Hand-over after visiting a survey contractor. They map quarries, farmland and power-line corridors with their own crews, and their own workshop repairs whatever breaks. They want an electric fixed-wing mapping drone. Across their depots we expect 200 a year.

What they need:

- **Camera.** It carries their full-frame camera, looking straight down: 0.7 kg with its mount, body 70 × 100 × 43 mm, lens 62 mm across and 30 mm long, 1/4-20 tripod socket. Crews take it out for cleaning, so that must not mean stripping the aircraft.
- **Flight.** 63 minutes at 16 m/s or more. Their field chargers serve 22.2 V packs and are sized for an average draw of 200 W.
- **Accuracy.** Pictures placed within 5 cm without markers on the ground.
- **Launch.** They keep their catapults. These take up to 7 kg, the guard rails stand 2.2 m apart, and the shuttle pulls with 400 N on a 5 mm cross pin.
- **Landing.** Stubble, gravel or quarry benches, seldom with more than 50 m of clear run. The camera must survive every time. A dead main battery must not end in a crash.
- **Transport.** One person takes it apart and puts it together without tools. No packed piece may be longer than 1.1 m.
- **Heat.** It waits on the catapult in full sun, where surfaces reach 60 °C.
- **Repair.** Landing damage is on their bill. Whatever meets the ground must be cheap and replaceable with ordinary hand tools.

**Cost.** They will pay our price if we can build it for €4,000 without the camera, with all tooling paid off in the first year.

# The design

**Loads that size the aircraft**

1. I budget 5.5 kg ready to fly. Counting every printed piece as solid gives about 6.3 kg, so I size the structure for 6.3 kg. The cases are 4 g in flight, 400 N at launch (400 / 6.3 = 63 m/s²), and the landing.

**A wing that fits between the guard rails**

2. I choose a swept flying wing of 2.0 m span and about 0.65 m². At the catapult's full 7 kg and a lift coefficient of 0.9 it stalls at √(2 × 68.7 / (1.225 × 0.65 × 0.9)) = 13.8 m/s, below the required 16 m/s. I plan to cruise at 18 m/s. A tailed aircraft also fits the limits, but its boom and tailplane are two more things to break on rough ground.

3. The section is reflexed, because there is no tail to trim it. Battery and camera sit forward, for a balance point 395 mm behind the nose. I estimate that this is 40 mm ahead of the neutral point; flight tests must confirm it.

**Coming down without a runway**

4. A belly landing loses: at a glide of about 1:10, clearing a 10 m tree takes 100 m. Lift rotors lose too: with motors, arms and controllers they add about 1 kg, and they stop when the main battery dies. I use a 1.9 m parachute. With a drag coefficient of 1.55 it lowers 6.3 kg at about 4.8 m/s.

5. That leaves ½ × 6.3 × 4.8² = 73 J. Two bead-foam pads, 150 × 25 mm and 53 mm deep at the middle, yield at 0.45 MPa and stop the body in about 30 mm: 73 / 0.03 = 2.4 kN on average, about 3 kN at the end. Hook and winglets start about 34 mm off the ground; a wear strip under the nose touches after about 28. The soles slope 7°, since the aircraft hangs nose down.

6. The bridle's front legs pull on a turned 7075 bar between the longerons. At an estimated 850 N, each leg acts 16 mm from its support: 425 × 16 / 25.7 mm³ = 264 MPa in the 6.4 mm necks, about half of yield.

7. Two springs throw the lid open. They give about 0.7 N m shut; open, each pulls 27.2 N at 27.5 mm from the hinge, 2 × 27.2 × 0.0275 = 1.5 N m. I estimate that the airflow takes 0.35 at 18 m/s and 0.96 at 30. Springs of 1.0 N m would have only about 4% in hand there, so I ask for at least 1.5 × 0.96 = 1.44 N m. A servo rated at 0.3 N m, with 0.7 at stall, swings its arm off the lid's keeper. A separate 6 V pack feeds this servo and the autopilot if the main battery dies.

**Propellers that survive the landing**

8. Two pushers turn opposite ways, so their torques cancel off the catapult, and the pod's deck stays free. One large propeller would leave its whole torque to the elevons.

9. An open blade reaches 140 mm below the motor's axis. The ground is only about 25 mm beyond that at touchdown, and the pads crush by 30. So the blades fold aft.

10. Each motor peaks at 0.44 N m on 21 A; its controller takes 40 A. Its 5 mm shaft then sees 16 × 440 / (π × 125) = 18 MPa where it is round, and somewhat more at its flat. Rated torque is 0.25 N m. Cruise asks about 100 W of each 500 W motor.

**Steering**

11. Each elevon needs about 551 Pa × 0.483 m × (0.040 m)² × 0.3 = 0.13 N m at 30 m/s and 25°. Its servo is rated at 0.3 N m and stalls at 0.7. Arm and horn are both 15 mm, so the 2 mm pushrod carries at most 0.7 / (0.015 × cos 27°) = 52 N at the ends of travel, shared by four pin hinges.

**Joints for one pair of hands**

12. A 20 × 18 mm carbon tube joins the wings. At 4 g each panel lifts about 80 N, 325 mm outside the joint: 26 N m / 270 mm³ = 96 MPa. An 8 mm pin sets the incidence. A sprung slider rises behind the 1 mm shoulder of a stud, and a push button frees it. A plug mates as the panel goes home. Winglets use the same latch. Screwed joints would need tools.

**Skins that meet the cost and the sun**

13. Moulded carbon sandwich would be lighter. But two shells, four wing skins, a hatch and a lid make 1,600 large mouldings a year, each with hours of lay-up. Against €4,000 I choose vacuum-formed ABS, 1.0 mm on the body and 0.8 mm on the wings.

14. ABS grows: 740 mm × 8.5e-5 × 40 K = 2.5 mm at 60 °C. So each wing's carbon spar is glued only into the root rib and slides in the others. ABS ribs and foam stringers hold the thin skins in shape.

**The body's frame**

15. Two phenolic-laminate longerons, three bulkheads and two floors slot together and are glued. The rear floor is 3 mm thick, the others 2, since it takes the launch. The hook's throat is 18.8 mm below it, so 400 N puts about 100 N into the rear screw.

**How each family is made**

- Shells, skins, hatch, lid and sill: vacuum-formed ABS, trimmed on a router. The halves part on the chord plane, so nothing is undercut.
- Frame plates: laminate, cut flat. Body, root and tip ribs: 6 mm plywood. Other ribs: ABS sheet.
- Hinge arms, liner, winglets, cowls, frames and service cover: printed in ASA, which stands the sun. At 200 a year, injection moulds would load each aircraft with their cost.
- Yokes: milled aluminium. Spinners, motor rings and mounts: turned. Tray, cradle and controller carriers: cut and bent sheet.
- Elevons: painted spruce. Rear pads and battens: foam.
- Bought: motors, controllers, servos, blades, carbon tubes, battery, parachute, satellite receiver, radio, connectors and screws.

**Wiring**

- A 22.2 V, 12 Ah pack feeds the power board through a 60 A fuse. Five converters supply servos, camera and autopilot.
- Power runs low in the side bays, most signals higher.
- A loop in each motor lead lets motor and controller come out of the nacelle as far as their plug.
- The camera's exposure pulse returns to the autopilot, to time each picture against the satellite position.

**Order of assembly**

1. Fit posts, camera cradle and hook to the floors. Slot floors and bridle bar between the longerons.
2. Add hinge arms, springs, bulkheads, body ribs and the centre socket; lay the harness.
3. Glue frames and nose batten into the lower shell, then the airframe and motor rings. Close it with the fitted upper shell.
4. From below, fit service cover, camera window and rear pads.
5. Through the hatches, fit boards, tray, liner, camera, battery and parachute; screw on hatch and lid.
6. Fit motors, cowls and propellers.
7. Build each wing on its lower skin and close it; fit servo and pushrod.

For service, the camera lifts out past the fitted tray and liner once battery and parachute are out. The window unscrews from outside.

**Check against the brief**

- Camera, 0.7 kg, looking down and removable: met, but battery and parachute pack must come out first; the crews must say if that suits.
- 63 minutes at 200 W: 210 Wh of 266 Wh, 79% of the pack. That 200 W suffices isn't shown: at a glide of 1:10, 18 m/s takes 6.3 × 9.81 / 10 × 18 = 111 W of thrust power, so the drive must be over 56% efficient; draw to be worked out and tested.
- 16 m/s or more: 18 m/s planned; to be tested.
- 5 cm: to be tested, once the errors of position, timing and tilt are summed.
- 22.2 V chargers: met.
- Catapult: span 2.0 m of 2.2, met; mass 5.5 to 6.3 kg of 7, to be weighed; 5 mm pin in a 5.5 mm throat, met; 400 N isn't shown until the rear floor's bending and glue lines are worked out.
- Landing in 50 m: steep descent, but wind drift is to be tested. So is the camera at about 50 g.
- Dead main battery: covered by the backup pack above the canopy's opening height, which is still to be found; to be tested, together with the lid, whose springs give about 1.5 times what I estimate the airflow takes at 30 m/s.
- No tools, pieces under 1.1 m: met; a wing panel measures 960 mm corner to corner.
- 60 °C: the spars are free to slide. The parachute lid lifts an estimated 1.7 mm under its springs, and creep may double that. This is more than its 1 mm skin, so its rib must be stiffened, then tested. The skins outgrow the spruce elevons by 411 × 8e-5 × 40 = 1.3 mm between the outer hinges, which have 0.1 mm of side play each way and need more.
- Repair: winglets, blades and cowls come off with hand tools or none. Pads must be cut off and glued on. Whether they are cheap stays open until the spares are priced.
- €4,000: not costed; parts, labour and tooling, spread over the first 200 aircraft, must be summed before release. Formed ABS and printed pieces serve it.

**Weak spots still open**

- The wings flex on after the body stops, so the winglets still strike the ground. The skin outside the spar's end then buckles elastically, at an estimated 37 of its 42 MPa. That is too close for an estimate, and warm ABS bears less: the spar must run further out or the skin be thicker there. This needs a drop test before the series.
- A winglet takes only about 66 N sideways at its tip, so a drifting landing may break one; I must ask the buyer whether his bill can bear that.
- The battery hatch has no stay and is held open by hand; it needs one.

design.py (build123d, millimetres) builds the pieces and their assembly, and ends with product, the parts list, where each made piece names the folder of its shop programs. Its other words: bodies: what moves as one, the first standing still; joins: how the copies of a body hold; joints: a tree, each at 0 in the pose drawn; stops: copies that meet at the end of a range; loops: pins that close a linkage; springs: their two ends; cables: drawn only; order: each copy with the way it comes from, and how far; show: about six seconds of the product at work; yearly: how many are made in a year; spec: the ratings, loads, sizes and flows of such a product; drives: what moves each axis; tools: tool points with their payload; balances: it walks, flies, swims or balances. Part 1 of 4:

FILE: design.py
"""Twin-motor flying-wing mapping drone.

x runs forward to the nose at 0, y out to the left wing, and heights count from the chord plane.
Pieces that follow the skin are drawn on this datum; the others about their own axis.
"""
import functools
import math
from bisect import bisect

from build123d import *


# ---------------------------------------------------------------- lines of the airframe
CHORD_Z = 155  # chord plane above the winglets' tips
ROOT_Y, TIP_Y, JOINT_GAP = 215, 955, 0.6  # where panels and winglets part
BODY_WALL, WING_WALL = 1.0, 0.8
SEAM, BOND = 0.1, 0.15  # half the glue line between two skins; glue line on a skin
LEADING = [(-30, -6), (0, 0), (30, -6), (60, -27), (85, -60), (105, -98), (130, -150), (160, -195), (190, -226), (ROOT_Y, -244),
           (300, -289), (500, -396), (700, -503), (790, -552), (860, -598), (910, -639), (TIP_Y, -684)]  # y, x
TRAILING = [(0, -688), (56, -688), (66, -682), (85, -660), (125, -626), (170, -607), (200, -603), (ROOT_Y, -604)]  # y, x
SWEEP = 18.6  # trailing edge and hinge line
EDGE, WEDGE, WEDGE_L = 0.6, 0.075, 60  # half the trailing edge; slope and length of the straight run ahead of it
CAMBER = {1: 0.206, -1: 0.007}  # fullness of the section above and below
REFLEX = 0.04  # rise of the mean line to the trailing edge; it trims the wing for cruise with the balance point at x = -395
CROWN = {1: [(-688, 0), (-640, 18), (-540, 34), (-440, 47), (-340, 59), (-260, 67), (-190, 70), (10, 70)],  # x, height of the deck
         -1: [(-688, 0), (-640, 16), (-540, 46), (-440, 66), (-340, 74), (-260, 75), (-190, 75), (10, 75)]}  # depth of the keel
CROWN_SPAN = {1: 320, -1: 230}  # where deck and belly would fall to the chord plane
NOSE = {1: (190, 3.4), -1: (290, 1.7)}  # length and bluntness of the nose, above and below
SHOULDER = [(-688, 72), (-540, 110), (-400, 129), (-250, 133), (10, 133)]  # x, half the width of the pod
BLEND, BLEND_OUT = 76, {1: 38, -1: 30}  # run from pod to wing, and its end outside the shoulder
NACELLE_Y, NACELLE_END, NACELLE_R = 162, -689, 32
NACELLE = [(NACELLE_END, NACELLE_R), (-640, NACELLE_R), (-595, 31), (-550, 26.5), (-515, 20), (-490, 12.5), (-476, 5)]  # x, radius
FAIRING_H, FAIRING_W = 7, 14  # fillet between nacelle and wing
BODY_STATIONS, WING_STATIONS = tuple(range(-224, 225, 7)), tuple(range(210, 961, 25))
WINGLET_START, WINGLET_R, WINGLET_WALL = 3, 30, 1.5
WINGLET = [(1, 0, -685, -853, 1), (3, 0, -687, -854, 1), (3, 22, -699, -858, 0.95), (3, 44, -712, -862, 0.87), (3, 66, -725, -867, 0.78),
           (3, 85, -738, -872, 0.72), (20, 85, -756, -881, 0.68), (44, 85, -781, -893, 0.66), (68, 85, -805, -906, 0.64), (90, 85, -827, -917, 0.62),
           (108, 85, -849, -926, 0.6), (121, 85, -875, -933, 0.6), (127, 85, -896, -935, 0.66), (131, 85, -914, -932, 0.76)]  # straight run, bend, nose x, tail x, thickness ratio
WINGLET_BEND = [row for a, b in zip(WINGLET[2:5], WINGLET[3:6]) for row in (a, [(p + q) / 2 for p, q in zip(a, b)])]  # in half steps
WINGLET_ROOM = [(*row, WINGLET_WALL * (1 if k else 2)) for k, row in enumerate(WINGLET_BEND + WINGLET[5:11])]  # its hollow, with the wall round it

# ---------------------------------------------------------------- deck
HATCH = [(-114, 76), (-200, 87), (-292, 86)]  # x, half width
LID = [(-336, 98), (-395, 95), (-449, 86)]  # rear edge clears the antenna's disc
HATCH_GAP, SWING_GAP, LEDGE, SILL_W, BRIDGE_Y = 0.8, 0.7, 6, 8, 76  # the hatch's front edge swings forward into its wider gap
SILL_DEPTH, SILL_ROOM = 2 * BODY_WALL + BOND, 0.5  # its underside, and the frame's clearance below that
PIVOT = {"hatch": (-94, 43), "lid": (-316, 49)}  # x, z of the hinges
ARM_SCREWS = {"hatch": [(-132, 62), (-210, 72)], "lid": [(-354, 64), (-401, 77)]}
OPENS, ARM_T, ARM_W, FOOT_T, STOP_R, SHOULDER_L = 70, 7.4, 10, 6.5, {"hatch": 21, "lid": 38}, 8
CRANK_R, CRANK_W, CRANK_ANGLE, ANCHOR, SPRING_Y = 28, 11, -10, (-440, 24), 70  # lid springs
CATCH_X, CATCH_THROW, KEEPER_X, CATCH_EAR = -267, 7, -435, (-4, -10)  # catch and keeper each have one screw, behind and to the right
KEEPER_RIB_X, KEEPER_RIB = -424, (3, 104, 6)  # across the lid, between the longerons
VENT_X, VENT = -312, (34, 12)
ANTENNA_X, FOOT_D, FOOT_H, FOOT_BORE, ANTENNA_PCD = -490, 36, 7, 9, 27
DISC_D, STEM_D, STEM_H = 80, 22, 39
SWITCH_AT, BEZEL = (-495, -57), (24, 46, 3)
LAMP_AT = (-516, 60)
LIGHT_X, LIGHT, LIGHT_SLOT = -535, (20, 152), (9, 102)

# ---------------------------------------------------------------- frame and bays
PLATE_T, RIB_T, END_RIB_T, SLOT_PLAY = 2, 3, 6, 0.2
LONGERON_Y, LONGERON_X, LAP_Z, LEAD_IN, RIB_TAB = 55, (-474, -72), -8, 1.5, 8
BULKHEAD_X = {"front": -80, "middle": -331, "rear": -464}
FLOOR_X = {"front": (-329.8, -121), "rear": (-431, -332.2)}
FLOOR_Z, FLOOR_T = {"front": -44, "rear": -57}, {"front": 2, "rear": 3}  # upper faces; the rear floor takes the launch
FLOOR_TABS, TAB_W = {"front": (-160, -230, -300), "rear": (-350, -390)}, 24
JOINER_X, JOINER_Z, JOINER_D, JOINER_BORE, SOCKET_D, SOCKET_END = -445, -3.5, 20, 18, 22, 390
PIN_X, PIN_D, PLUG_X, PLUG = -510, 8, -481, (20, 8)  # level with the joiner
BOARD, BOARD_R, BOARD_T, BOARD_HOLES = (54, 86), 3, 1.6, (46, 78)
AUTOPILOT_X, POWER_X, DAMPER_H, POST_H = -150, -208, 8, 6
TRAY_X, TRAY, TRAY_HOLES, TRAY_POST, TRAY_T, PAD_T = -178, (110, 104), (92, 94), 25, 1.5, 4
BATTERY, STRAP_W, STRAP_T = (108, 98, 66), 20, 1.5
CAMERA_X, CAMERA, CAMERA_Z, LENS_D, LENS_L = -285, (70, 100, 43), -28, 62, 30
CRADLE_T, CRADLE_HOLES, TRIPOD_Z, TRIPOD_HOLE = 1.5, (50, 84), -10, 6.6
WINDOW_D, GLASS_D, GLASS_T, GLASS_Z, GASKET_ROOM, WINDOW_PCD, WINDOW_RING_D, WINDOW_OD = 60, 66, 3, -70.5, 1, 74, 80, 89
MODULE_X, MODULE_Y, MODULE, MODULE_HOLES = -398, 21, (44, 34), (37, 27)
LINER_X, LINER, LINER_HOLES, LINER_POST, LINER_WALL, LINER_FLOOR = -388, (84, 103, 67), (72, 93), 15, 1.2, 1.6
BRIDLE_AT, BRIDLE_Y, BRIDLE_D, BRIDLE_NECK, BRIDLE_COVE, BRIDLE_TAP, CORD_D = (-339, 8), 38, 8, 6.4, 2, 9, 3  # x, z of the bar that takes the front legs
HOOK_X, HOOK_L, HOOK_T, HOOK_H, HOOK_TAIL, HOOK_HOLES, HOOK_TAP, HOOK_WELL = -357, 32, 6, 26, 70, (9, -62), 7, (38, 20)
HOOK_LIP, HOOK_THROAT, HOOK_TAIL_H = 4.5, 5.5, (5, 8)  # the tail's depth at its end and at its root
SKID_X, SKID = -180, (110, 36, 3)
CUSHION_X, CUSHION, CUSHION_H, CUSHION_RAKE, SOLE_ANGLE, SHOE_T = -385, (150, 25), 53, 50, 7, 2.5  # rear pads, under the longerons
BATTEN_H, BATTEN_W = 8, 12  # rigid foam behind the leading edge's seam: its lap on each skin, and its depth
PITOT_AT, AERIAL_X = (-395, 170), -592
SERVICE_X, SERVICE, SERVICE_T, SERVICE_RIM = -509, (80, 140), 1.4, 3.5  # belly cover under latch servo, antenna and switch
INTAKE_X, INTAKE = -612, (36, 10)  # cooling air, under each controller
XT60_AT, FUSE_AT, BACKUP_AT, DATA_AT = (-214, 20), (-172, 22), (-185, 25), (-232, 35)  # x, z on the longerons
BACKUP_PACK, DATA_PORT = (52, 29, 11), (28, 14, 9)

# ---------------------------------------------------------------- wings
ELEVON_Y, HINGE_AHEAD, END_GAP, SHROUD = 495, 42, 1, 2.6  # inner end; hinge line ahead of the trailing edge; skin's edge ahead of the hinge
HINGE_YS, HORN_Y, ARM_R, THROW = (530, 640, 790, 920), 665, 15, 25
STRIP, STRIP_Y = (4.5, 11.5), 480  # hinge strip: its faces ahead of the hinge, its inner end
SERVO, SERVO_AHEAD, SERVO_LUG, ARM_Z = (30, 10, 35), 95, (18.5, -17.5), 4
FRAME_RIM, FRAME_Z, COVER, COVER_HOLES = 6, -14, (47, 57), (40, 50)
SPAR_X, SPAR_SWEEP, SPAR_END = -326, 27.6, 845  # of the joiner's tube
RIB_Y, RIB_THICK = {"inner": 385, "outer": 620, "end": 830}, {"inner": 4, "outer": 2, "end": 2}
STRINGER_X, STRINGER_T = {"inner": (-498, -535), "front": (-462, -566), "rear": (-535, -632)}, 5  # at the ribs on which they end
GUARD = (20, 6, 2)  # clip over the root's trailing edge: length, width, wall
LATCH_X, LATCH_IN, LATCH_DROP, LATCH_TRAVEL = {"root": -364, "tip": -738}, 18, 6.6, 1.45  # the button stands LATCH_IN from the joint
STUD_D, NECK_D, SLIDER, BUTTON_W, LATCH_PLATE = 5, 3, (10, 3), 6, (18, 32, 1.5)
LATCH_SPRING = dict(wire=0.35, outer=3, active_coils=6, free_length=6.8, fitted_length=5)
BUSH_D, BUSH_FLANGE = 6, (9, 1.5)  # carries the root's stud
TIP_PINS, TIP_PIN_D = ((-706, 0), (-775, -3.7)), 4  # x, z; the rear one lies low, since the ground pushes it up on landing

# ---------------------------------------------------------------- propulsion
MOTOR_X, MOTOR_D, MOTOR_H, SHAFT_D = -670, 35, 42, 5  # base face
MOTOR_HOLES = [(r * math.cos(math.radians(a)), r * math.sin(math.radians(a))) for r, a in ((12.5, 45), (9.5, 135), (12.5, 225), (9.5, 315))]  # 19 x 25 cross
RING_D, RING_BORE, RING_L, RING_PCD, MOUNT_D, MOUNT_BORE, MOUNT_T, SPIGOT_L = 61.8, 46, 5, 53, 59, 10, 3, 1.5
SKIRT_BORE, COLLAR_T = 59.8, 1.5  # the ring's skirt ends in the dark collar ahead of the cowl
CARRIER_W, CARRIER_L, CARRIER_T, CARRIER_DROP = 26, 68, 1, 15
ESC, ESC_Z, TIE_PITCH, ESC_PLUG = (26, 10, 46), -48, 26, (15, 5.5, 9)
COWL_L, COWL_BAND, COWL_END_R, COWL_SPIGOT, COWL_SCREW = 22, 6, 21.5, 12, 8
YOKE, BLADE_PIN_R, BLADE_W, FORK_W, FORK_R, PRESS = (37, 18, 9), 14, 8, 8.1, 9.5, 0.02
HUB_SCREW_R, HUB_HEAD, HUB_TAP, PILOT_L = 6, (4.2, 2.2), 6, 5  # two M2 screws hold the spinner from the yoke's side, and the shaft centres it
SPINNER = [(17, 0), (9.8, 13), (0.6, 24)]  # radius, height
BLADE = [(9, 8, 6, 0), (18, 14, 4.4, 38), (40, 23, 3, 28), (70, 24, 2.4, 19), (100, 18, 1.8, 14), (118, 11, 1.4, 12), (126, 4, 1, 11)]  # 11 x 7: from the pin, chord, thickness, twist
BLADE_CLOCK, FOLD = 25, 87

CLEAR_M3, PILOT = 3.4, 1.7  # holes for M3 and for 2.2 tapping screws
BOTTOM, TOP = (Align.CENTER, Align.CENTER, Align.MIN), (Align.CENTER, Align.CENTER, Align.MAX)
ROOT_OUT, ROOT_IN, TIP_IN, TIP_OUT = ROOT_Y + JOINT_GAP / 2, ROOT_Y - JOINT_GAP / 2, TIP_Y - JOINT_GAP / 2, TIP_Y + JOINT_GAP / 2
COS_SWEEP, TAN_SWEEP = math.cos(math.radians(SWEEP)), math.tan(math.radians(SWEEP))


# ================================================================ the faired surface
def spaced(first, last, step):
    count = max(round(abs(last - first) / step), 4)
    return [first + (last - first) * k / count for k in range(count + 1)]


def corners(length, width, x=0, y=0):
    return [(x + i * length / 2, y + j * width / 2) for i in (1, -1) for j in (1, -1)]


def circle_of(diameter, count, start):
    return [(diameter / 2 * math.cos(a), diameter / 2 * math.sin(a)) for a in (math.radians(start + 360 * k / count) for k in range(count))]


def faired(rows, at):
    """The value at a station, on a smooth curve through rows of (station, value) that never overshoots them."""
    k = min(max(bisect([r[0] for r in rows], at) - 1, 0), len(rows) - 2)
    rates = [(rows[i + 1][1] - rows[i][1]) / (rows[i + 1][0] - rows[i][0]) for i in (max(k - 1, 0), k, min(k + 1, len(rows) - 2))]
    p, q = (2 * a * b / (a + b) if a * b > 0 else 0 for a, b in zip(rates, rates[1:]))
    (x0, a), (x1, b) = rows[k], rows[k + 1]
    h, t = x1 - x0, (at - x0) / (x1 - x0)
    return (1 + 2 * t) * (1 - t) ** 2 * a + t * (1 - t) ** 2 * h * p + t * t * (3 - 2 * t) * b + t * t * (t - 1) * h * q


def ease(t):
    t = min(max(t, 0), 1)
    return t * t * (3 - 2 * t)


def leading(y):
    return faired(LEADING, abs(y))


def trailing(y):
    return faired(TRAILING, abs(y)) if abs(y) < ROOT_Y else TRAILING[-1][1] - (abs(y) - ROOT_Y) * TAN_SWEEP


def aerofoil(s, chord, side):
    """Height of the reflexed section at the fraction s of its chord; side is 1 above and -1 below."""
    nose = min(s * chord / max(chord - WEDGE_L, 0.6 * chord), 1)
    return (EDGE + (WEDGE - side * REFLEX) * chord * (1 - s)) * math.sqrt(nose * (2 - nose)) + CAMBER[side] * chord * math.sqrt(nose) * (1 - nose) ** 2.2


def height(s, y, side):
    """Height of the skin: the wing's section, blended into the pod and raised round the nacelles."""
    y, chord = abs(y), leading(y) - trailing(y)
    if y >= ROOT_Y:
        return aerofoil(s, chord, side)
    x, root_chord = leading(y) - s * chord, leading(ROOT_Y) - trailing(ROOT_Y)
    wing = aerofoil(s, root_chord + (chord - root_chord) * math.exp((y - ROOT_Y) / 150), side)
    length, bluntness = NOSE[side]
    nose = math.sqrt(1 - (1 - min(s * chord / (length - 0.6 * math.hypot(y, 10)), 1)) ** bluntness)
    crown = faired(CROWN[side], x + (trailing(0) - trailing(y)) * s ** 6)
    pod = (EDGE + crown * (1 - (y / CROWN_SPAN[side]) ** 2)) * nose
    body = wing + (pod - wing) * ease((faired(SHOULDER, x) + BLEND_OUT[side] - y) / BLEND)
    radius = faired(NACELLE, x) if x < NACELLE[-1][0] else 0
    return body + FAIRING_H * ease((radius - body) / 20) * ease((radius + FAIRING_W - abs(y - NACELLE_Y)) / 20) * ease((1 - s) * chord / 40)


def surface(x, y, side):
    return height(min(max((leading(y) - x) / (leading(y) - trailing(y)), 0), 1), y, side)


def outward(x, y, side):
    return Vector(surface(x - 0.5, y, side) - surface(x + 0.5, y, side), surface(x, y - 0.5, side) - surface(x, y + 0.5, side), side).normalized()


def skin_z(x, y, side, depth=0):
    """Height at which a layer lies that is depth inside the outer skin."""
    return side * (SEAM + surface(x, y, side)) - depth / outward(x, y, side).Z


def on_skin(x, y, side, depth=0):
    """A place square to the skin, z outward and x forward."""
    normal = outward(x, y, side)
    return Plane(Vector(x, y, skin_z(x, y, side)) - normal * depth, Vector(1, 0, 0) - normal * normal.X, normal).location


def chordwise(u):
    """Fractions of the chord, close together at both edges."""
    return min((1 - math.cos(u * math.pi / 2) + ease(u)) / 2, 1)


def skin_point(u, y, side, depth=0):
    s = chordwise(u)
    point = Vector(leading(y) + s * (trailing(y) - leading(y)), y, side * height(s, y, side))
    if not depth:
        return point
    along = skin_point(min(u + 0.001, 1), y, side) - skin_point(u - 0.001, y, side) if u else Vector(0, 0, side)
    normal = along.cross(skin_point(u, y + 0.5, side) - skin_point(u, y - 0.5, side)).normalized() * side
    flat = Vector(normal.X, 0, normal.Z)
    return point + flat * (depth / flat.dot(flat))


def even_spline(points, tangents=None):
    return Edge.make_spline(points, tangents, parameters=list(range(len(points))), scale=False)


def section(y, side, depth, count):
    """Half a section of the skin, or of the room inside it, which runs on past the rim."""
    points = [skin_point(k / count, y, side, depth) for k in range(count + 1)]
    start = Vector(0, 0, side) * (points[1] - points[0]).length
    points = [points[0] - start, *points] if depth else points
    a, b = points[0], points[-1]
    back = [b, b + Vector(-1.5, 0, -0.3 * side), (b.X - 1.5, y, -14 * side), (a.X, y, -14 * side), a] if depth else [b, (b.X, y, 0), a]
    return Wire([even_spline(points, [start, b - points[-2]]), *Wire.make_polygon(back, close=False).edges()])


@functools.cache
def half_body(stations, side, depth):
    return Solid.make_loft([section(y, side, depth, 36 if stations is BODY_STATIONS else 24) for y in stations])


@functools.cache
def nacelle(depth):
    rim = [(x, r - depth * math.hypot(1, 2 * (faired(NACELLE, x) - faired(NACELLE, x - 0.5)))) for x, r in NACELLE[1:]]
    end = NACELLE_END - 11 * depth
    with BuildPart() as part:
        with BuildSketch():
            with BuildLine():
                Spline(*rim, tangents=[(1, 0), (14, -9)])
                Polyline(rim[0], (end, rim[0][1]), (end, 0), (rim[-1][0], 0), rim[-1])
            make_face()
        revolve(axis=Axis.X, revolution_arc=360 if depth else 180)
    return part.part


@functools.cache
def hull(side, depth):
    """Upper or lower half of the centre body with its nacelles, or the room inside it."""
    seam = -90 * side if depth else 90 - 90 * side
    with BuildPart() as part:
        add(half_body(BODY_STATIONS, side, depth))
        with Locations(*[Location((0, y, 0), (seam, 0, 0)) for y in (NACELLE_Y, -NACELLE_Y)]):
            add(nacelle(depth))
    return part.part


@functools.cache
def patch(front, rear, side, depth, base=0):
    """A solid between a layer of the skin and the height base; front and rear are (x, least y, greatest y)."""
    wires, count = [], max(round((rear[2] - rear[1]) / 8), 6)
    for x in spaced(front[0], rear[0], 10):
        y0, y1 = (a + (b - a) * (x - front[0]) / (rear[0] - front[0]) for a, b in zip(front[1:], rear[1:]))
        points = [Vector(x, y, skin_z(x, y, side, depth)) for y in (y0 + (y1 - y0) * k / count for k in range(count + 1))]
        wires.append(Wire([even_spline(points), *Wire.make_polygon([points[-1], (x, y1, base), (x, y0, base), points[0]], close=False).edges()]))
    return Solid.make_loft(wires)


def over(x, length, width, y=0):
    """The ends of a patch that covers a rectangle."""
    return [(x + k * (length / 2 + 4), y - width / 2 - 4, y + width / 2 + 4) for k in (1, -1)]


def band(upper, lower):
    """A face between two curves."""
    with BuildSketch() as sketch:
        with BuildLine():
            Spline(*upper)
            Line(upper[-1], lower[-1])
            Spline(*lower)
            Line(lower[0], upper[0])
        make_face()
    return sketch.sketch


def edge_under(spots, across, side, depth):
    """The edge of an upright plate under a skin. spots: (place along the plate, x, y); across: half its thickness in x and y."""
    return [(u, side * min(side * skin_z(x + k * across[0], y + k * across[1], side, depth) for k in (1, -1))) for u, x, y in spots]


def between_skins(spots, across, wall):
    return band(*(edge_under(spots, across, side, wall + BOND) for side in (1, -1)))


def under_deck(spots, across, depth):
    """What is cut from a plate's top to lower it to depth."""
    return band(edge_under(spots, across, 1, -4), edge_under(spots, across, 1, depth))


def along_x(x0, x1, y, step=10):
    return [(x, x, y) for x in spaced(x0, x1, step)]


def along_y(y0, y1, x):
    return [(y, x, y) for y in spaced(y0, y1, 7)]


def batten_back(y):
    return leading(y) - BATTEN_W * math.hypot(1, (leading(y + 10) - leading(y - 10)) / 20)


def batten_section(y, wall):
    """Fills the nose up to BATTEN_H above and below the seam; its back has draft both ways."""
    curves = []
    for side in (1, -1):
        inner = lambda u: skin_point(u, y, side, wall + BOND) + Vector(0, 0, side * SEAM if u else 0)
        low, high = 0.01, 0.2
        for _ in range(24):
            reach = (low + high) / 2
            low, high = (reach, high) if side * inner(reach).Z < BATTEN_H else (low, reach)
        points = [inner(reach * k / 4) for k in range(5)]
        curves.append(even_spline(points, [Vector(0, 0, side) * (points[1] - points[0]).length, points[-1] - points[-2]]))
    x = batten_back(y)
    back = [curves[0] @ 1, (x + 0.3, y, BATTEN_H), (x, y, 0), (x + 0.3, y, -BATTEN_H), curves[1] @ 1]
    return Wire([*curves, *Wire.make_polygon(back, close=False).edges()])


def batten(stations, wall, datum=Location(), ruled=False):
    return Solid.make_loft([datum.inverse() * batten_section(y, wall) for y in stations], ruled)


# ================================================================ centre body: shells and deck
def hatch_outline(rows, grow):
    (x0, w0), (x1, w1), (x2, w2) = rows
    x0, x2 = x0 + grow, x2 - grow
    with BuildSketch() as sketch:
        with BuildLine():
            for side in (1, -1):
                ThreePointArc((x0, side * (w0 + grow)), (x1, side * (w1 + grow)), (x2, side * (w2 + grow)))
            Line((x0, w0 + grow), (x0, -w0 - grow))
            Line((x2, w2 + grow), (x2, -w2 - grow))
        make_face()
        fillet(sketch.vertices(), 4 + max(grow, 0))
    return sketch.sketch


ANTENNA_HOLES = circle_of(ANTENNA_PCD, 4, 0)[1:]  # none in front, so that a driver reaches all from the belly


def antenna_screws():
    return [on_skin(ANTENNA_X, 0, 1, BODY_WALL) * Location((x, y, 0), (180, 0, 0)) for x, y in ANTENNA_HOLES]


def outboard(x, y, z):
    return Location((x, y, z), (-90, 0, 0))


def plan_of(place):
    return place.position.X, place.position.Y


def deck_openings():
    with BuildSketch() as sketch:
        add([hatch_outline(rows, HATCH_GAP) for rows in ([(HATCH[0][0] + SWING_GAP, HATCH[0][1]), *HATCH[1:]], LID)])
        with Locations((VENT_X, 0)):
            SlotOverall(VENT[0] - 6, VENT[1] - 6)
        with Locations((LIGHT_X, 0)):
            RectangleRounded(*LIGHT_SLOT, 2)
        for at, d in (((ANTENNA_X, 0), FOOT_BORE), (SWITCH_AT, 12.8), (LAMP_AT, 5.6)):
            with Locations(at):
                Circle(d / 2)
        with Locations(*map(plan_of, antenna_screws())):
            Circle(1.5)
    return sketch.sketch


def belly_openings():
    """Camera window, hook, service cover, intakes, pitot, aerial and cowl screws."""
    with BuildSketch() as sketch:
        with Locations((CAMERA_X, 0)):
            Circle(WINDOW_RING_D / 2 + 0.3)
        with Locations((HOOK_X, 0)):
            RectangleRounded(*HOOK_WELL, 3)  # the shuttle's fork reaches in here
        with Locations((SERVICE_X, 0)):
            RectangleRounded(SERVICE[0] + 1.2, SERVICE[1] + 1.2, 5.6)
        with Locations((INTAKE_X, NACELLE_Y), (INTAKE_X, -NACELLE_Y)):
            SlotOverall(*INTAKE)
        with Locations(PITOT_AT, (AERIAL_X, 0)):
            Circle(3.5)
        with Locations(*[(NACELLE_END + COWL_SCREW, y) for y in (NACELLE_Y, -NACELLE_Y)]):
            Circle(1.5)
    return sketch.sketch


def shell(side, openings):
    with BuildPart() as part:
        add(hull(side, 0))
        add(hull(side, BODY_WALL), mode=Mode.SUBTRACT)
        Box(2000, 2 * ROOT_IN, 400, mode=Mode.INTERSECT)
        extrude(openings, amount=100, both=True, mode=Mode.SUBTRACT)
    return part.part


def make_upper_shell():
    return shell(1, deck_openings())


def make_lower_shell():
    return shell(-1, belly_openings())


def make_nose_batten():
    """Both shells are glued to it round the nose."""
    with BuildPart() as part:
        add(batten(spaced(-BULKHEAD_HALF, BULKHEAD_HALF, 7), BODY_WALL, ruled=True))
    return part.part


def panel(outline, ends, depth, side=1, thickness=BODY_WALL):
    """A piece of skin cut to an outline, with its outer face at depth."""
    with BuildPart() as part:
        extrude(outline, amount=100, both=True)
        add(patch(*ends, side, depth), mode=Mode.INTERSECT)
        add(patch(*ends, side, depth + thickness, -5 * side), mode=Mode.SUBTRACT)
    return part.part


DECK_ENDS = {"hatch": ((-107, -84, 84), (-299, -102, 102)), "lid": ((-329, -106, 106), (-459, -104, 104)), "sill": ((-100, -91, 91), (-466, -122, 122))}


def catch_screw(name):
    return on_skin(CATCH_X if name == "hatch" else KEEPER_X, 0, 1) * Pos(*CATCH_EAR)


def hatch_plan(name):
    rows, x, slot = (HATCH, CATCH_X + CATCH_THROW / 2, (CATCH_THROW + 9, 5)) if name == "hatch" else (LID, KEEPER_X, (14, 5))
    with BuildSketch() as sketch:
        add(hatch_outline(rows, 0))
        with Locations(*[(x, side * y) for x, y in ARM_SCREWS[name] for side in (1, -1)], plan_of(catch_screw(name))):
            Circle(1.5, mode=Mode.SUBTRACT)
        with Locations((x, 0)):
            RectangleRounded(*slot, 1.6, mode=Mode.SUBTRACT)
    return sketch.sketch


def make_battery_hatch():
    return panel(hatch_plan("hatch"), DECK_ENDS["hatch"], 0)


def make_parachute_lid():
    return panel(hatch_plan("lid"), DECK_ENDS["lid"], 0)


def sill_plan():
    with BuildSketch() as sketch:
        add([hatch_outline(rows, SILL_W) for rows in (HATCH, LID)])
        with Locations(((HATCH[-1][0] + LID[0][0]) / 2, 0)):
            Rectangle(HATCH[-1][0] - LID[0][0], 2 * BRIDGE_Y)
        fillet([v for v in sketch.vertices() if abs(abs(v.Y) - BRIDGE_Y) < 0.01], 3)
        add([hatch_outline(rows, -LEDGE) for rows in (HATCH, LID)], mode=Mode.SUBTRACT)
        with Locations((VENT_X, 0)):
            SlotOverall(VENT[0] - 6, VENT[1] - 6, mode=Mode.SUBTRACT)
    return sketch.sketch


def make_hatch_sill():
    """Doubler under the deck, on whose ledges hatch and lid lie."""
    return panel(sill_plan(), DECK_ENDS["sill"], BODY_WALL + BOND)


def light_plan(size=LIGHT):
    with BuildSketch() as sketch:
        with Locations((LIGHT_X, 0)):
            RectangleRounded(*size, size[0] / 4)
    return sketch.sketch


def make_light_window():
    return panel(light_plan(), over(LIGHT_X, *LIGHT), -BODY_WALL - BOND)


def make_light_strip():
    return panel(light_plan((LIGHT_SLOT[0] - 1, LIGHT_SLOT[1] - 2)), over(LIGHT_X, *LIGHT), -BOND / 3, thickness=2)


def skid(x, y, length, width, thickness, corner):
    with BuildSketch() as outline:
        with Locations((x, y)):
            Rectangle(length, width)
        chamfer(outline.vertices(), corner)
    return panel(outline.sketch, over(x, length, width, y), -thickness - BOND / 3, -1, thickness)


def make_front_pad():
    return skid(SKID_X, 0, *SKID, 8)


def make_left_pad_shoe():
    """Leads the rear pad's load into the longeron's edge."""
    return skid(CUSHION_X, LONGERON_Y, *CUSHION, SHOE_T, 1)


def make_right_pad_shoe():
    return mirrored(make_left_pad_shoe())


def cushion_place():
    """On the left shoe's middle: x forward, y square to the belly and into it."""
    normal = outward(CUSHION_X, LONGERON_Y, -1)
    origin = Vector(CUSHION_X, LONGERON_Y, skin_z(CUSHION_X, LONGERON_Y, -1, -SHOE_T - BOND / 2))
    return Plane(origin, (1, 0, 0), (0, normal.Z, -normal.Y)).location


# Hanging SOLE_ANGLE nose down, the aircraft meets the ground at 4.8 m/s. The two pads, of bead foam that yields at 0.45 MPa,
# stop the body within the ground clearance of hook and winglets.
def make_rear_pad():
    place, half, top = cushion_place(), CUSHION[0] / 2, []
    for u in spaced(-half, half, 15):
        v = 0
        for _ in range(4):
            x, y, z = (place * Pos(u, v)).position
            v += skin_z(x, y, -1, -SHOE_T - BOND / 2) - z
        top.append((u, v))
    with BuildPart() as pad:
        with BuildSketch() as sketch:
            with BuildLine():
                Spline(*top)
                Polyline(top[-1], *[(u, u * math.tan(math.radians(SOLE_ANGLE)) - CUSHION_H) for u in (half - CUSHION_RAKE, -half)], top[0])
            make_face()
            fillet(sketch.vertices().sort_by(Axis.Y)[:2], 14)
        extrude(amount=CUSHION[1] / 2, both=True)
    return pad.part


SERVICE_SCREWS = [on_skin(x, y, -1, BODY_WALL - SERVICE_T) for x, y in corners(SERVICE[0] - 9, SERVICE[1] - 9, SERVICE_X)]


def service_plan(grow, corner):
    with BuildSketch() as sketch:
        with Locations((SERVICE_X, 0)):
            RectangleRounded(SERVICE[0] + 2 * grow, SERVICE[1] + 2 * grow, corner)
    return sketch.sketch


def make_service_cover():
    with BuildPart() as cover:
        add(panel(service_plan(0, 5), over(SERVICE_X, *SERVICE), BODY_WALL - SERVICE_T, -1, SERVICE_T))
        with Locations(*SERVICE_SCREWS):
            Cylinder(1.3, 8, mode=Mode.SUBTRACT)
    return cover.part


def make_service_frame():
    with BuildPart() as frame:
        add(panel(service_plan(SERVICE_RIM, 8), over(SERVICE_X, *[size + 2 * SERVICE_RIM for size in SERVICE]), BODY_WALL + BOND, -1, 4.5))
        extrude(service_plan(-SERVICE_RIM, 13), amount=-100, mode=Mode.SUBTRACT)
        with Locations(*SERVICE_SCREWS):
            Cylinder(PILOT / 2, 16, mode=Mode.SUBTRACT)
    return frame.part


ARM_Y = LONGERON_Y + PLATE_T / 2 + 0.3  # inner face of the hinge arms
POST_SHANK, POST_NECK = 4, 4.3  # spring posts: diameter in the crank; half the neck's length


def arm_screws(name, side=1):
    return [on_skin(x, side * y, 1) for x, y in ARM_SCREWS[name]]


def crank_pin():
    return Vector(*PIVOT["lid"]) + Vector(CRANK_R, 0).rotate(Axis.Z, CRANK_ANGLE)


def sill_edge(name):
    edge_x = (HATCH if name == "hatch" else LID)[0][0] - LEDGE
    return Vector(edge_x, skin_z(edge_x, ARM_Y + ARM_T, 1, SILL_DEPTH))


def open_angle(name):
    """Of an arm's spoke at its stop, 2 degrees short of the sill's edge."""
    reach = sill_edge(name) - Vector(*PIVOT[name])
    return math.degrees(math.atan2(reach.Y, reach.X)) + 2


STOP_AT = {name: tuple(Vector(*PIVOT[name]) + Vector(STOP_R[name], -2.1 - flank).rotate(Axis.Z, angle))[:2]
           for name, flank, angle in (("hatch", 0, open_angle("hatch")), ("lid", CRANK_W / 2, CRANK_ANGLE - OPENS))}  # screws that meet the hatch arm's spoke and the lid arm's crank


@functools.cache
def hinge_arm(name):
    """Gooseneck that swings round the sill's edge."""
    pivot, edge_x = Vector(*PIVOT[name]), sill_edge(name).X
    radius, spoke = (sill_edge(name) - pivot).length + 2 + ARM_W / 2, open_angle(name) + OPENS
    (x0, y0), (x1, y1) = ARM_SCREWS[name]
    ends = ((pivot.X + (14 if name == "hatch" else STOP_R[name] + CRANK_W), ARM_Y - 2, y0 + 8), (x1 - 12, ARM_Y - 2, y1 + 12))
    neck = Edge.make_three_point_arc(*[Vector(radius, 0).rotate(Axis.Z, angle) for angle in (140, (146 + spoke) / 2, spoke + 6)])
    with BuildPart() as arm:
        with BuildSketch():
            Polygon((edge_x - 6, ARM_Y), (edge_x - 6, y0 + 5), (x1 + 6, y1 + 4.5), (x1 - 5, y1 + 4.5), (x1 - 5, ARM_Y), align=None)
        extrude(amount=100)
        add(patch(*ends, 1, BODY_WALL + FOOT_T, -5), mode=Mode.SUBTRACT)
        with BuildSketch(Plane.XZ.offset(-ARM_Y)):
            with Locations(pivot):
                Circle(6)
                SlotArc(neck, ARM_W)
                with Locations(Rot(0, 0, spoke)):
                    Rectangle(radius, ARM_W, align=(Align.MIN, Align.MIN))
                if name == "lid":
                    with Locations(Rot(0, 0, CRANK_ANGLE)):
                        SlotCenterPoint((STOP_R[name] / 2 + 0.5, 0), (STOP_R[name] + 1, 0), CRANK_W)
                        with Locations((CRANK_R, 0)):
                            Circle(POST_SHANK / 2 + 0.05, mode=Mode.SUBTRACT)
                Circle(2.1, mode=Mode.SUBTRACT)
        extrude(amount=-ARM_T)
        add(patch(*ends, 1, BODY_WALL + BOND), mode=Mode.INTERSECT)
        with Locations(*arm_screws(name)):
            Cylinder(PILOT / 2, 10, align=TOP, mode=Mode.SUBTRACT)
    return arm.part


def mirrored(shape):
    with BuildPart() as part:
        add(shape)
        mirror(about=Plane.XZ, mode=Mode.REPLACE)
    return part.part


def make_left_hatch_arm():
    return hinge_arm("hatch")


def make_right_hatch_arm():
    return mirrored(hinge_arm("hatch"))


def make_left_lid_arm():
    return hinge_arm("lid")


def make_right_lid_arm():
    return mirrored(hinge_arm("lid"))


def revolved(outline):
    """A turned piece about z, from its outline of (radius, height)."""
    with BuildPart() as part:
        with BuildSketch(Plane.XZ):
            Polygon(*outline, align=None)
        revolve(axis=Axis.Z)
    return part.part


def post_outline(reach, shank):
    """Post with a neck for a spring's hook, reach above its flange's seat."""
    r, head = POST_SHANK / 2, reach + POST_NECK
    foot = [(0, -shank), (r - 0.3, -shank), (r, 0.3 - shank), (r, 0)] if shank else [(0, 0)]
    return [*foot, (4, 0), (4, reach - POST_NECK), (1.5, reach - POST_NECK), (1.5, head), (2.5, head), (2.5, head + 1), (2.2, head + 1.3), (0, head + 1.3)]


CRANK_POST, ANCHOR_POST = (SPRING_Y - ARM_Y - ARM_T, 7), (SPRING_Y - LONGERON_Y - PLATE_T / 2, 0)
ANCHOR_TAP, ANCHOR_DRILL = 5, 7


def make_crank_post():
    return revolved(post_outline(*CRANK_POST))


def make_anchor_post():
    with BuildPart() as post:
        add(revolved(post_outline(*ANCHOR_POST)))
        for radius, depth in ((1.5, ANCHOR_TAP), (1.25, ANCHOR_DRILL)):
            Cylinder(radius, depth, align=BOTTOM, mode=Mode.SUBTRACT)
    return post.part


LID_SPRING = dict(wire=1.1, outer=8, active_coils=63, free_length=82, fitted_length=round((crank_pin() - Vector(*ANCHOR)).length - 3, 2))


def tube(outer, bore, length):
    with BuildPart() as part:
        with BuildSketch():
            Circle(outer / 2)
            Circle(bore / 2, mode=Mode.SUBTRACT)
        extrude(amount=length)
    return part.part


def coil(wire, outer, fitted_length, **_):
    return tube(outer, outer - 2 * wire, fitted_length)


def make_lid_spring():
    return coil(**LID_SPRING)


LATCH_ARM_Z, LATCH_AXIS_X, LATCH_ARM_L = 31, BULKHEAD_X["rear"] - PLATE_T / 2, 30


def catch_ear():
    with BuildSketch() as sketch:
        with Locations((CATCH_EAR[0], CATCH_EAR[1] + 3)):
            SlotCenterToCenter(6, 5.6, rotation=90)
        holes(PILOT, CATCH_EAR)
    return sketch.sketch


def make_lid_keeper():
    """Hook under the lid that the servo's arm holds down; its lug shows through the lid, and its rib keeps the lid's corners down against the springs."""
    seat, lip = on_skin(KEEPER_X, 0, 1, BODY_WALL + BOND), LATCH_ARM_Z - 1.05
    top = [((seat * Pos(u, 0, w)).position.X, (seat * Pos(u, 0, w)).position.Z) for u, w in ((12, -2.5), (12, 0), (-6, 0), (-6, -2.5), (3.5, -2.5))]
    stem = top[-1][0]
    with BuildPart() as keeper:
        with BuildSketch(Plane.XZ):
            Polygon(*top, (stem, lip), (stem - 8.5, lip), (stem - 8.5, lip - 3), (stem + 4, lip - 3), (stem + 4, top[0][1] - 3), align=None)
        extrude(amount=6, both=True)
        with BuildSketch(Plane.YZ.offset(stem)):
            Polygon((2, lip), (6, lip), (6, lip - 1.2), align=None)  # ramp by which the arm draws the lid down
        extrude(amount=-10, mode=Mode.SUBTRACT)
        with BuildSketch(Plane(seat)):
            RectangleRounded(12, 4, 1.5)
        extrude(amount=2.5)
        with BuildSketch(Plane(seat)):
            add(catch_ear())
        extrude(amount=-5)
        thickness, span, depth = KEEPER_RIB
        spots = along_y(-span / 2, span / 2, KEEPER_RIB_X)
        with BuildSketch(Plane.YZ.offset(KEEPER_RIB_X)):
            add(band(*[edge_under(spots, (thickness / 2, 0), 1, BODY_WALL + 1.5 * BOND + down) for down in (0, depth)]))
        extrude(amount=thickness / 2, both=True)
    return keeper.part


def plate(sketch, thickness):
    with BuildPart() as part:
        extrude(sketch, amount=thickness)
    return part.part


def make_air_inlet():
    with BuildPart() as inlet:
        with BuildSketch():
            SlotOverall(*VENT)
            SlotOverall(VENT[0] - 8, VENT[1] - 7, mode=Mode.SUBTRACT)
        extrude(amount=1.5)
    return inlet.part


def make_switch_bezel():
    with BuildPart() as bezel:
        with BuildSketch():
            RectangleRounded(*BEZEL[:2], 5)
            Circle(6.15, mode=Mode.SUBTRACT)
        extrude(amount=BEZEL[2])
    return bezel.part


FOOT_OUTLINE = [(FOOT_BORE / 2, 0), (FOOT_D / 2 - 0.5, 0), (FOOT_D / 2, 0.5), (FOOT_D / 2, FOOT_H - 0.5), (FOOT_D / 2 - 0.5, FOOT_H), (FOOT_BORE / 2, FOOT_H)]


def make_antenna_foot():
    with BuildPart() as foot:
        add(revolved(FOOT_OUTLINE))
        with Locations(*ANTENNA_HOLES):
            Hole(1.25)
    return foot.part


def make_radome():
    r, room = STEM_D / 2, STEM_D / 2 - 1.8
    with BuildPart() as radome:
        with BuildSketch(Plane.XZ) as profile:
            Polygon((room, 0), (DISC_D / 2 - 0.5, 0), (DISC_D / 2, 0.5), (DISC_D / 2, 2.2), (22, 3.6), (17, 7), (r, 8), (r, STEM_H), (0, STEM_H),
                    (0, STEM_H - 1.8), (room, STEM_H - 1.8 - room), align=None)
            fillet([v for v in profile.vertices() if abs(v.X - r) < 0.01], 2)
        revolve(axis=Axis.Z)
        with Locations(*ANTENNA_HOLES):
            Cylinder(PILOT / 2, 6, align=BOTTOM, mode=Mode.SUBTRACT)
    return radome.part


# ================================================================ centre body: frame and bays
def windows(*boxes):
    """Lightening holes and cable ways in the open sketch, each as (x0, x1, y0, y1)."""
    for x0, x1, y0, y1 in boxes:
        with Locations(((x0 + x1) / 2, (y0 + y1) / 2)):
            RectangleRounded(x1 - x0, y1 - y0, min(8, (x1 - x0) / 2.5, (y1 - y0) / 2.5), mode=Mode.SUBTRACT)


def holes(diameter, *spots):
    with Locations(*spots):
        Circle(diameter / 2, mode=Mode.SUBTRACT)


def laps(way, *spots):
    """Half-lap slots from LAP_Z upward (way 1) or downward (-1); spots: (place along the plate, height of the flared mouth)."""
    half = (PLATE_T + SLOT_PLAY) / 2
    for u, mouth in spots:
        flank = [(half, LAP_Z), (half, mouth - way * 3 * LEAD_IN), (half + LEAD_IN, mouth), (half + LEAD_IN, mouth + way * 20)]
        Polygon(*[(u + du, z) for du, z in flank], *[(u - du, z) for du, z in reversed(flank)], align=None, mode=Mode.SUBTRACT)


MODULE_PORT_Z = FLOOR_Z["rear"] + POST_H + 5


def make_longeron():
    across = (0, PLATE_T / 2)
    with BuildPart() as longeron:
        with BuildSketch():
            add(between_skins(along_x(*LONGERON_X, LONGERON_Y), across, BODY_WALL))
            add(under_deck(along_x(LID[-1][0] - SILL_W - 1, HATCH[0][0] + SILL_W + 1, LONGERON_Y), across, SILL_DEPTH + SILL_ROOM), mode=Mode.SUBTRACT)
            add(under_deck(along_x(HATCH[-1][0] + 14, HATCH[0][0] - 14, LONGERON_Y), across, 22), mode=Mode.SUBTRACT)
            windows((-120, -90, -28, 28), (-232, -128, -39, 4), (-305, -246, -36, 26), (-424, -356, -32, 30))
            laps(-1, *[(x, skin_z(x, LONGERON_Y, -1, BODY_WALL)) for x in BULKHEAD_X.values()])
            with Locations((BULKHEAD_X["rear"], 3 * LAP_Z)):
                Rectangle(20, 60, align=(Align.MAX, Align.MAX), mode=Mode.SUBTRACT)  # clears the service opening
            for name, tabs in FLOOR_TABS.items():
                with Locations(*[(x, FLOOR_Z[name] - FLOOR_T[name] / 2) for x in tabs]):
                    Rectangle(TAB_W + SLOT_PLAY, FLOOR_T[name] + SLOT_PLAY, mode=Mode.SUBTRACT)
            holes(SOCKET_D + SLOT_PLAY, (JOINER_X, JOINER_Z))
            holes(3.1, ANCHOR, *STOP_AT.values(), *PIVOT.values(), *[(BACKUP_AT[0], BACKUP_AT[1] + k * (BACKUP_PACK[1] + 1) / 2) for k in (1, -1)])
            holes(4.1, BRIDLE_AT)
            holes(10, (MODULE_X, MODULE_PORT_Z))
        extrude(amount=PLATE_T / 2, both=True)
    return longeron.part


def bulkhead_blank(name, half_width, mouth=None):
    x = BULKHEAD_X[name]
    add(between_skins(along_y(-half_width, half_width, x), (PLATE_T / 2, 0), BODY_WALL))
    laps(1, *both_sides((LONGERON_Y, mouth or skin_z(x, LONGERON_Y, 1, BODY_WALL))))
    if half_width == BULKHEAD_HALF:
        with Locations(*both_sides((half_width, JOINER_Z))):
            RectangleRounded(2 * END_RIB_T - 1, RIB_TAB, 1)  # tabs that set the body's ribs


def both_sides(*spots):
    return [(side * y, z) for y, z in spots for side in (1, -1)]


def side_windows(*boxes):
    windows(*boxes, *[(-y1, -y0, z0, z1) for y0, y1, z0, z1 in boxes])


BULKHEAD_HALF = ROOT_IN - END_RIB_T - 0.1


def make_front_bulkhead():
    with BuildPart() as bulkhead:
        with BuildSketch():
            bulkhead_blank("front", 80)
            windows((-46, 46, -34, 2), (-46, 46, 30, 51))
            side_windows((16, 46, 8, 24), (61, 74, -18, 40))
        extrude(amount=PLATE_T / 2, both=True)
    return bulkhead.part


def make_middle_bulkhead():
    notch = 11
    with BuildPart() as bulkhead:
        with BuildSketch():
            bulkhead_blank("middle", BULKHEAD_HALF, notch)
            add(under_deck(along_y(-108, 108, BULKHEAD_X["middle"]), (PLATE_T / 2, 0), SILL_DEPTH + SILL_ROOM), mode=Mode.SUBTRACT)
            with Locations(*both_sides((LONGERON_Y + 9.5, notch))):
                Rectangle(21, 60, align=(Align.CENTER, Align.MIN), mode=Mode.SUBTRACT)  # hinge arms and springs pass here
            windows((-46, 46, -36, 47), (-44, 44, -63, -44))
            side_windows((64, 106, -47, 3), (83, 106, 10, 43), (113, 150, -21, 23), (157, 200, -15, 19))
        extrude(amount=PLATE_T / 2, both=True)
    return bulkhead.part


def make_rear_bulkhead():
    top = LATCH_ARM_Z - ARM_Z
    with BuildPart() as bulkhead:
        with BuildSketch():
            bulkhead_blank("rear", BULKHEAD_HALF)
            with Locations((0, top - 14)):
                Rectangle(SERVO[0] + 0.6, SERVO[2] + 10, mode=Mode.SUBTRACT)
            windows((-37, 37, top + 1, top + 9), (-45, 45, -52, -17))
            side_windows((28, 46, -10, 21), (64, 102, -33, 25), (109, 130, -16, 9))
            holes(2.4, *both_sides((SERVO_LUG[0], top + SERVO_LUG[1])))
            holes(14, *both_sides((NACELLE_Y, JOINER_Z - 1)))
        extrude(amount=PLATE_T / 2, both=True)
    return bulkhead.part


BRIDLE_HALF = LONGERON_Y - PLATE_T / 2


def make_bridle_bar():
    """Hard point of the bridle's two front legs. The canopy opens with up to 850 N: 260 MPa in the coves, half of what 7075 bears."""
    with BuildPart() as bar:
        Cylinder(BRIDLE_D / 2, 2 * BRIDLE_HALF)
        chamfer(bar.edges().filter_by(GeomType.CIRCLE), 0.3)
        with Locations((0, 0, BRIDLE_Y), (0, 0, -BRIDLE_Y)):
            Torus(BRIDLE_NECK / 2 + BRIDLE_COVE, BRIDLE_COVE, mode=Mode.SUBTRACT)
        with Locations(*[Rot(turn, 0, 0) * Pos(0, 0, BRIDLE_HALF) for turn in (0, 180)]):
            Hole(2, BRIDLE_TAP)
            Hole(1.65, BRIDLE_TAP + 2)
    return bar.part


def floor(name, bores, *openings):
    x0, x1 = FLOOR_X[name]
    with BuildPart() as part:
        with BuildSketch():
            with Locations(((x0 + x1) / 2, 0)):
                Rectangle(x1 - x0, 2 * LONGERON_Y - PLATE_T - 0.1)
            with Locations(*[(x, 0) for x in FLOOR_TABS[name]]):
                Rectangle(TAB_W, 2 * LONGERON_Y + PLATE_T)
            for diameter, spots in bores:
                holes(diameter, *spots)
            windows(*openings)
        extrude(amount=-FLOOR_T[name])
    return part.part


AUTOPILOT_POSTS, POWER_POSTS = corners(*BOARD_HOLES, AUTOPILOT_X), corners(*BOARD_HOLES, POWER_X)
TRAY_POSTS, CRADLE_POSTS, LINER_POSTS = corners(*TRAY_HOLES, TRAY_X), corners(*CRADLE_HOLES, CAMERA_X), corners(*LINER_HOLES, LINER_X)
MODULE_POSTS = corners(*MODULE_HOLES, MODULE_X, MODULE_Y) + corners(*MODULE_HOLES, MODULE_X, -MODULE_Y)
HOOK_SCREWS = [(HOOK_X + x, 0) for x in HOOK_HOLES]


def make_front_floor():
    return floor("front", [(CLEAR_M3, AUTOPILOT_POSTS + POWER_POSTS + TRAY_POSTS + CRADLE_POSTS), (LENS_D + 8, [(CAMERA_X, 0)])], *[(x - 20, x + 20, -28, 28) for x in (AUTOPILOT_X, POWER_X)])


def make_rear_floor():
    return floor("rear", [(CLEAR_M3, MODULE_POSTS + LINER_POSTS + HOOK_SCREWS)])


def stud_z(end):
    return skin_z(LATCH_X[end], ROOT_Y + LATCH_IN if end == "root" else TIP_Y - LATCH_IN, 1, WING_WALL) - LATCH_DROP

def rib_blank(y, thickness, wall, tail, front=None):
    """A rib from just behind the leading edge, or from front, to tail ahead of the trailing edge."""
    front, rear = front or leading(y + thickness / 2) - 6, trailing(y - thickness / 2) + tail
    spots = [(x, x, y) for x in (front + (rear - front) * chordwise(k / 24) for k in range(25))]
    add(between_skins(spots, (0, thickness / 2), wall))


def joint_rib(y, wall, stud_hole, pin_hole):
    rib_blank(y, END_RIB_T, wall, 50)
    holes(SOCKET_D + SLOT_PLAY, (JOINER_X, JOINER_Z))
    holes(stud_hole, (LATCH_X["root"], stud_z("root")))
    holes(pin_hole, (PIN_X, JOINER_Z))
    with Locations((PLUG_X, JOINER_Z)):
        Rectangle(PLUG[0] + SLOT_PLAY, PLUG[1] + SLOT_PLAY, mode=Mode.SUBTRACT)


def make_body_rib():
    with BuildPart() as rib:
        with BuildSketch():
            joint_rib(ROOT_IN - END_RIB_T / 2, BODY_WALL, BUSH_D + 0.1, PIN_D + 0.2)
            windows((-323, -266, -9, 16), (-420, -376, -12, 6), (-368, -339, -14, 5))
            holes(RIB_TAB + 2 * SLOT_PLAY, *[(BULKHEAD_X[name], JOINER_Z) for name in ("middle", "rear")])  # for the bulkheads' tabs
        extrude(amount=END_RIB_T / 2, both=True)
    return rib.part


def make_stud_bush():
    """The stud's shoulder seats on its end, so that no wood is clamped; the flange takes the wing's pull."""
    r, (flange_d, flange_t) = BUSH_D / 2, BUSH_FLANGE
    return revolved([(1.5, 0), (r - 0.3, 0), (r, -0.3), (r, -END_RIB_T), (flange_d / 2, -END_RIB_T), (flange_d / 2, -END_RIB_T - flange_t), (1.5, -END_RIB_T - flange_t)])


def bent(legs, thickness, width):
    """A strip bent at one thickness' radius, along a centre line in x and z."""
    with BuildPart() as part:
        with BuildSketch(Plane.XZ):
            with BuildLine():
                FilletPolyline(*legs, radius=1.5 * thickness)
            trace(line_width=thickness)
        extrude(amount=width / 2, both=True)
    return part.part


TRAY_LIP, STRAP_NOTCH, LENS_WAY = 14, (STRAP_W + 2, BATTERY[1] / 2), (15, LENS_D + 4)


def lens_ways():
    """Tray and pad are open at both ends, so that the camera comes out past them."""
    with BuildSketch() as sketch:
        with Locations(*[(k * (LENS_WAY[0] + 40), 0) for k in (1, -1)]):
            RectangleRounded(80, LENS_WAY[1], 8)
    return sketch.sketch


def make_battery_tray():
    end = TRAY[0] / 2 + TRAY_T / 2
    with BuildPart() as tray:
        add(bent([(end, TRAY_LIP), (end, TRAY_T / 2), (-end, TRAY_T / 2), (-end, TRAY_LIP)], TRAY_T, TRAY[1]))
        extrude(tray_cuts(), amount=TRAY_LIP, mode=Mode.SUBTRACT)
    return tray.part


def tray_cuts(hole=CLEAR_M3):
    with BuildSketch() as sketch:
        with Locations(*corners(*TRAY_HOLES)):
            Circle(hole / 2)
        with Locations((0, STRAP_NOTCH[1] + 5), (0, -STRAP_NOTCH[1] - 5)):
            RectangleRounded(STRAP_NOTCH[0], 10, 1)
        add(lens_ways())
    return sketch.sketch


def make_battery_pad():
    with BuildPart() as pad:
        with BuildSketch():
            RectangleRounded(BATTERY[0] - 4, BATTERY[1], 1)  # also covers the tray's screws
            add(lens_ways(), mode=Mode.SUBTRACT)
        extrude(amount=PAD_T)
    return pad.part


END_PAD = (TRAY_LIP - 2 * TRAY_T, (TRAY[1] - LENS_WAY[1]) / 2, 1.5)  # squeezed to 1 between the pack and the tray's lips


def make_end_pad():
    with BuildPart() as pad:
        Box(*END_PAD, align=BOTTOM)
    return pad.part


CRADLE_Z = FLOOR_Z["front"] + DAMPER_H
CRADLE_BACK, CRADLE_FRONT, CRADLE_W, CRADLE_H, CRADLE_BORE = CAMERA[0] / 2 + CRADLE_T / 2, 39, 96, 38, LENS_D + 1


def cradle_cuts():
    with BuildSketch() as sketch:
        with Locations(*corners(*CRADLE_HOLES)):
            Circle(CLEAR_M3 / 2)
        Circle(CRADLE_BORE / 2)
    return sketch.sketch


def make_camera_cradle():
    with BuildPart() as cradle:
        add(bent([(CRADLE_FRONT, CRADLE_T / 2), (-CRADLE_BACK, CRADLE_T / 2), (-CRADLE_BACK, CRADLE_H)], CRADLE_T, CRADLE_W))
        extrude(cradle_cuts(), amount=CRADLE_T, mode=Mode.SUBTRACT)
        with BuildSketch(Plane.YZ):
            with Locations((0, TRIPOD_Z - CRADLE_Z)):
                Circle(TRIPOD_HOLE / 2)  # 1/4-20 UNC tripod screw, ISO 1222
        extrude(amount=-50, mode=Mode.SUBTRACT)
    return cradle.part


WINDOW_SEAT, WINDOW_DEPTH = GLASS_Z - GASKET_ROOM, GLASS_T + 2 * GASKET_ROOM
WINDOW_SCREWS = circle_of(WINDOW_PCD, 4, 45)


def make_window_frame():
    """Gaskets, glass and ring go in from outside."""
    with BuildPart() as frame:
        with BuildSketch(Plane.XY.offset(WINDOW_SEAT + WINDOW_DEPTH + 1.6)):
            with Locations((CAMERA_X, 0)):
                Circle(WINDOW_OD / 2)
                Circle(WINDOW_D / 2, mode=Mode.SUBTRACT)
        extrude(amount=-20)
        add(patch(*over(CAMERA_X, WINDOW_OD, WINDOW_OD), -1, BODY_WALL + BOND), mode=Mode.INTERSECT)
        with Locations((CAMERA_X, 0, WINDOW_SEAT)):
            Cylinder(WINDOW_RING_D / 2 + 0.3, 10, align=TOP, mode=Mode.SUBTRACT)
            Cylinder(GLASS_D / 2 + 0.25, WINDOW_DEPTH, align=BOTTOM, mode=Mode.SUBTRACT)
            with Locations(*WINDOW_SCREWS):
                Cylinder(PILOT / 2, 10, align=BOTTOM, mode=Mode.SUBTRACT)
    return frame.part


def make_window_gasket():
    return tube(GLASS_D, WINDOW_D, 1.5)


def make_window_ring():
    with BuildPart() as ring:
        with BuildSketch():
            Circle(WINDOW_RING_D / 2)
            holes(WINDOW_D, (0, 0))
            holes(2.4, *WINDOW_SCREWS)
        extrude(amount=PLATE_T)
    return ring.part


def make_parachute_liner():
    with BuildPart() as liner:
        with BuildSketch():
            RectangleRounded(*LINER[:2], 4)
        extrude(amount=LINER[2])
        with BuildSketch(Plane.XY.offset(LINER_FLOOR)):
            RectangleRounded(LINER[0] - 2 * LINER_WALL, LINER[1] - 2 * LINER_WALL, 4 - LINER_WALL)
        extrude(amount=LINER[2], mode=Mode.SUBTRACT)
        with Locations(*corners(*LINER_HOLES)):
            Cylinder(CLEAR_M3 / 2, 4, mode=Mode.SUBTRACT)
        with Locations((-LINER[0] / 2, 0, LINER[2])):
            Box(6, 44, 12, mode=Mode.SUBTRACT)  # the bridle's rear leg leaves here
        with BuildSketch(Plane.YZ.offset(LINER[0] / 2)):
            with Locations((0, LINER[2])):
                RectangleRounded(2 * BRIDLE_Y + 10, 48, 4)  # and its front legs here
                RectangleRounded(50, 110, 8)  # fingers reach the camera's screw
        extrude(amount=-3, mode=Mode.SUBTRACT)
    return liner.part


def hook_plan():
    """The 5 mm pin of the catapult's shuttle pulls forward in the throat with 400 N. The throat lies below the belly, so that the pin leaves straight aft; the tail spreads the moment over the floor."""
    half, lip = HOOK_L / 2, HOOK_LIP - HOOK_H
    roof = lip + HOOK_THROAT
    with BuildSketch() as sketch:
        Polygon((half, 0), (-HOOK_TAIL, 0), (-HOOK_TAIL, -HOOK_TAIL_H[0]), (-half, -HOOK_TAIL_H[1]), (-8, roof), (2, roof), (2, lip), (-8, lip), (-8, -HOOK_H), (8, -HOOK_H), (half, -HOOK_TAIL_H[1]), align=None)
        fillet([v for v in sketch.vertices() if v.Y < -1], 2)
    return sketch.sketch


def make_launch_hook():
    with BuildPart() as hook:
        extrude(hook_plan(), amount=HOOK_T / 2, both=True)
        with Locations(*[Location((x, 0, 0), (-90, 0, 0)) for x in HOOK_HOLES]):
            Hole(1.5, HOOK_TAP)
            Hole(1.25, HOOK_TAP + 2)
    return hook.part


def circuit_board():
    with BuildPart() as board:
        with BuildSketch():
            RectangleRounded(*BOARD, BOARD_R)
            holes(3.2, *corners(*BOARD_HOLES))
        extrude(amount=BOARD_T)
    return board.part


def make_autopilot_board():
    return circuit_board()


def make_power_board():
    return circuit_board()


# Where each lead meets its board, from the board's middle.
AUTOPILOT_PORTS = {"pitot": (22, 20), "lamp": (22, 7), "compass": (22, -7), "switch": (22, -20), "light": (-22, -22), "link": (-22, 0), "trigger": (-22, 22),
                   "rtk": (11, 38), "left throttle": (0, 38), "usb": (-11, 38), "radio": (11, -38), "right throttle": (0, -38), "rc": (-11, -38)}
POWER_PORTS = {"battery": (-4, -30), "right motor": (11.7, -35), "left motor": (11.7, 35), "link": (22, 0), "left servo": (-8, 38), "right servo": (23, -19),
               "latch": (23, 17), "backup": (23, 28), "camera": (-22, 28)}
XT60_PITCH, XT30_PITCH = 7.2, 5
LINK = ["+5V", "+5V", "V_SENSE", "I_SENSE", "BACKUP_SENSE", "BACKUP_ON", "PWM_LEFT", "PWM_RIGHT", "PWM_LATCH", "LATCH", "GND", "GND"]  # the ribbon between the two boards


# ================================================================ wings
def hinge_place(y):
    """On the left elevon's hinge: x forward along the mean line and square to the hinge, y outward along it."""
    return Location((trailing(y) + HINGE_AHEAD, y, -REFLEX * HINGE_AHEAD), (0, 0, SWEEP)) * Rot(0, math.degrees(math.atan(REFLEX / COS_SWEEP)), 0)
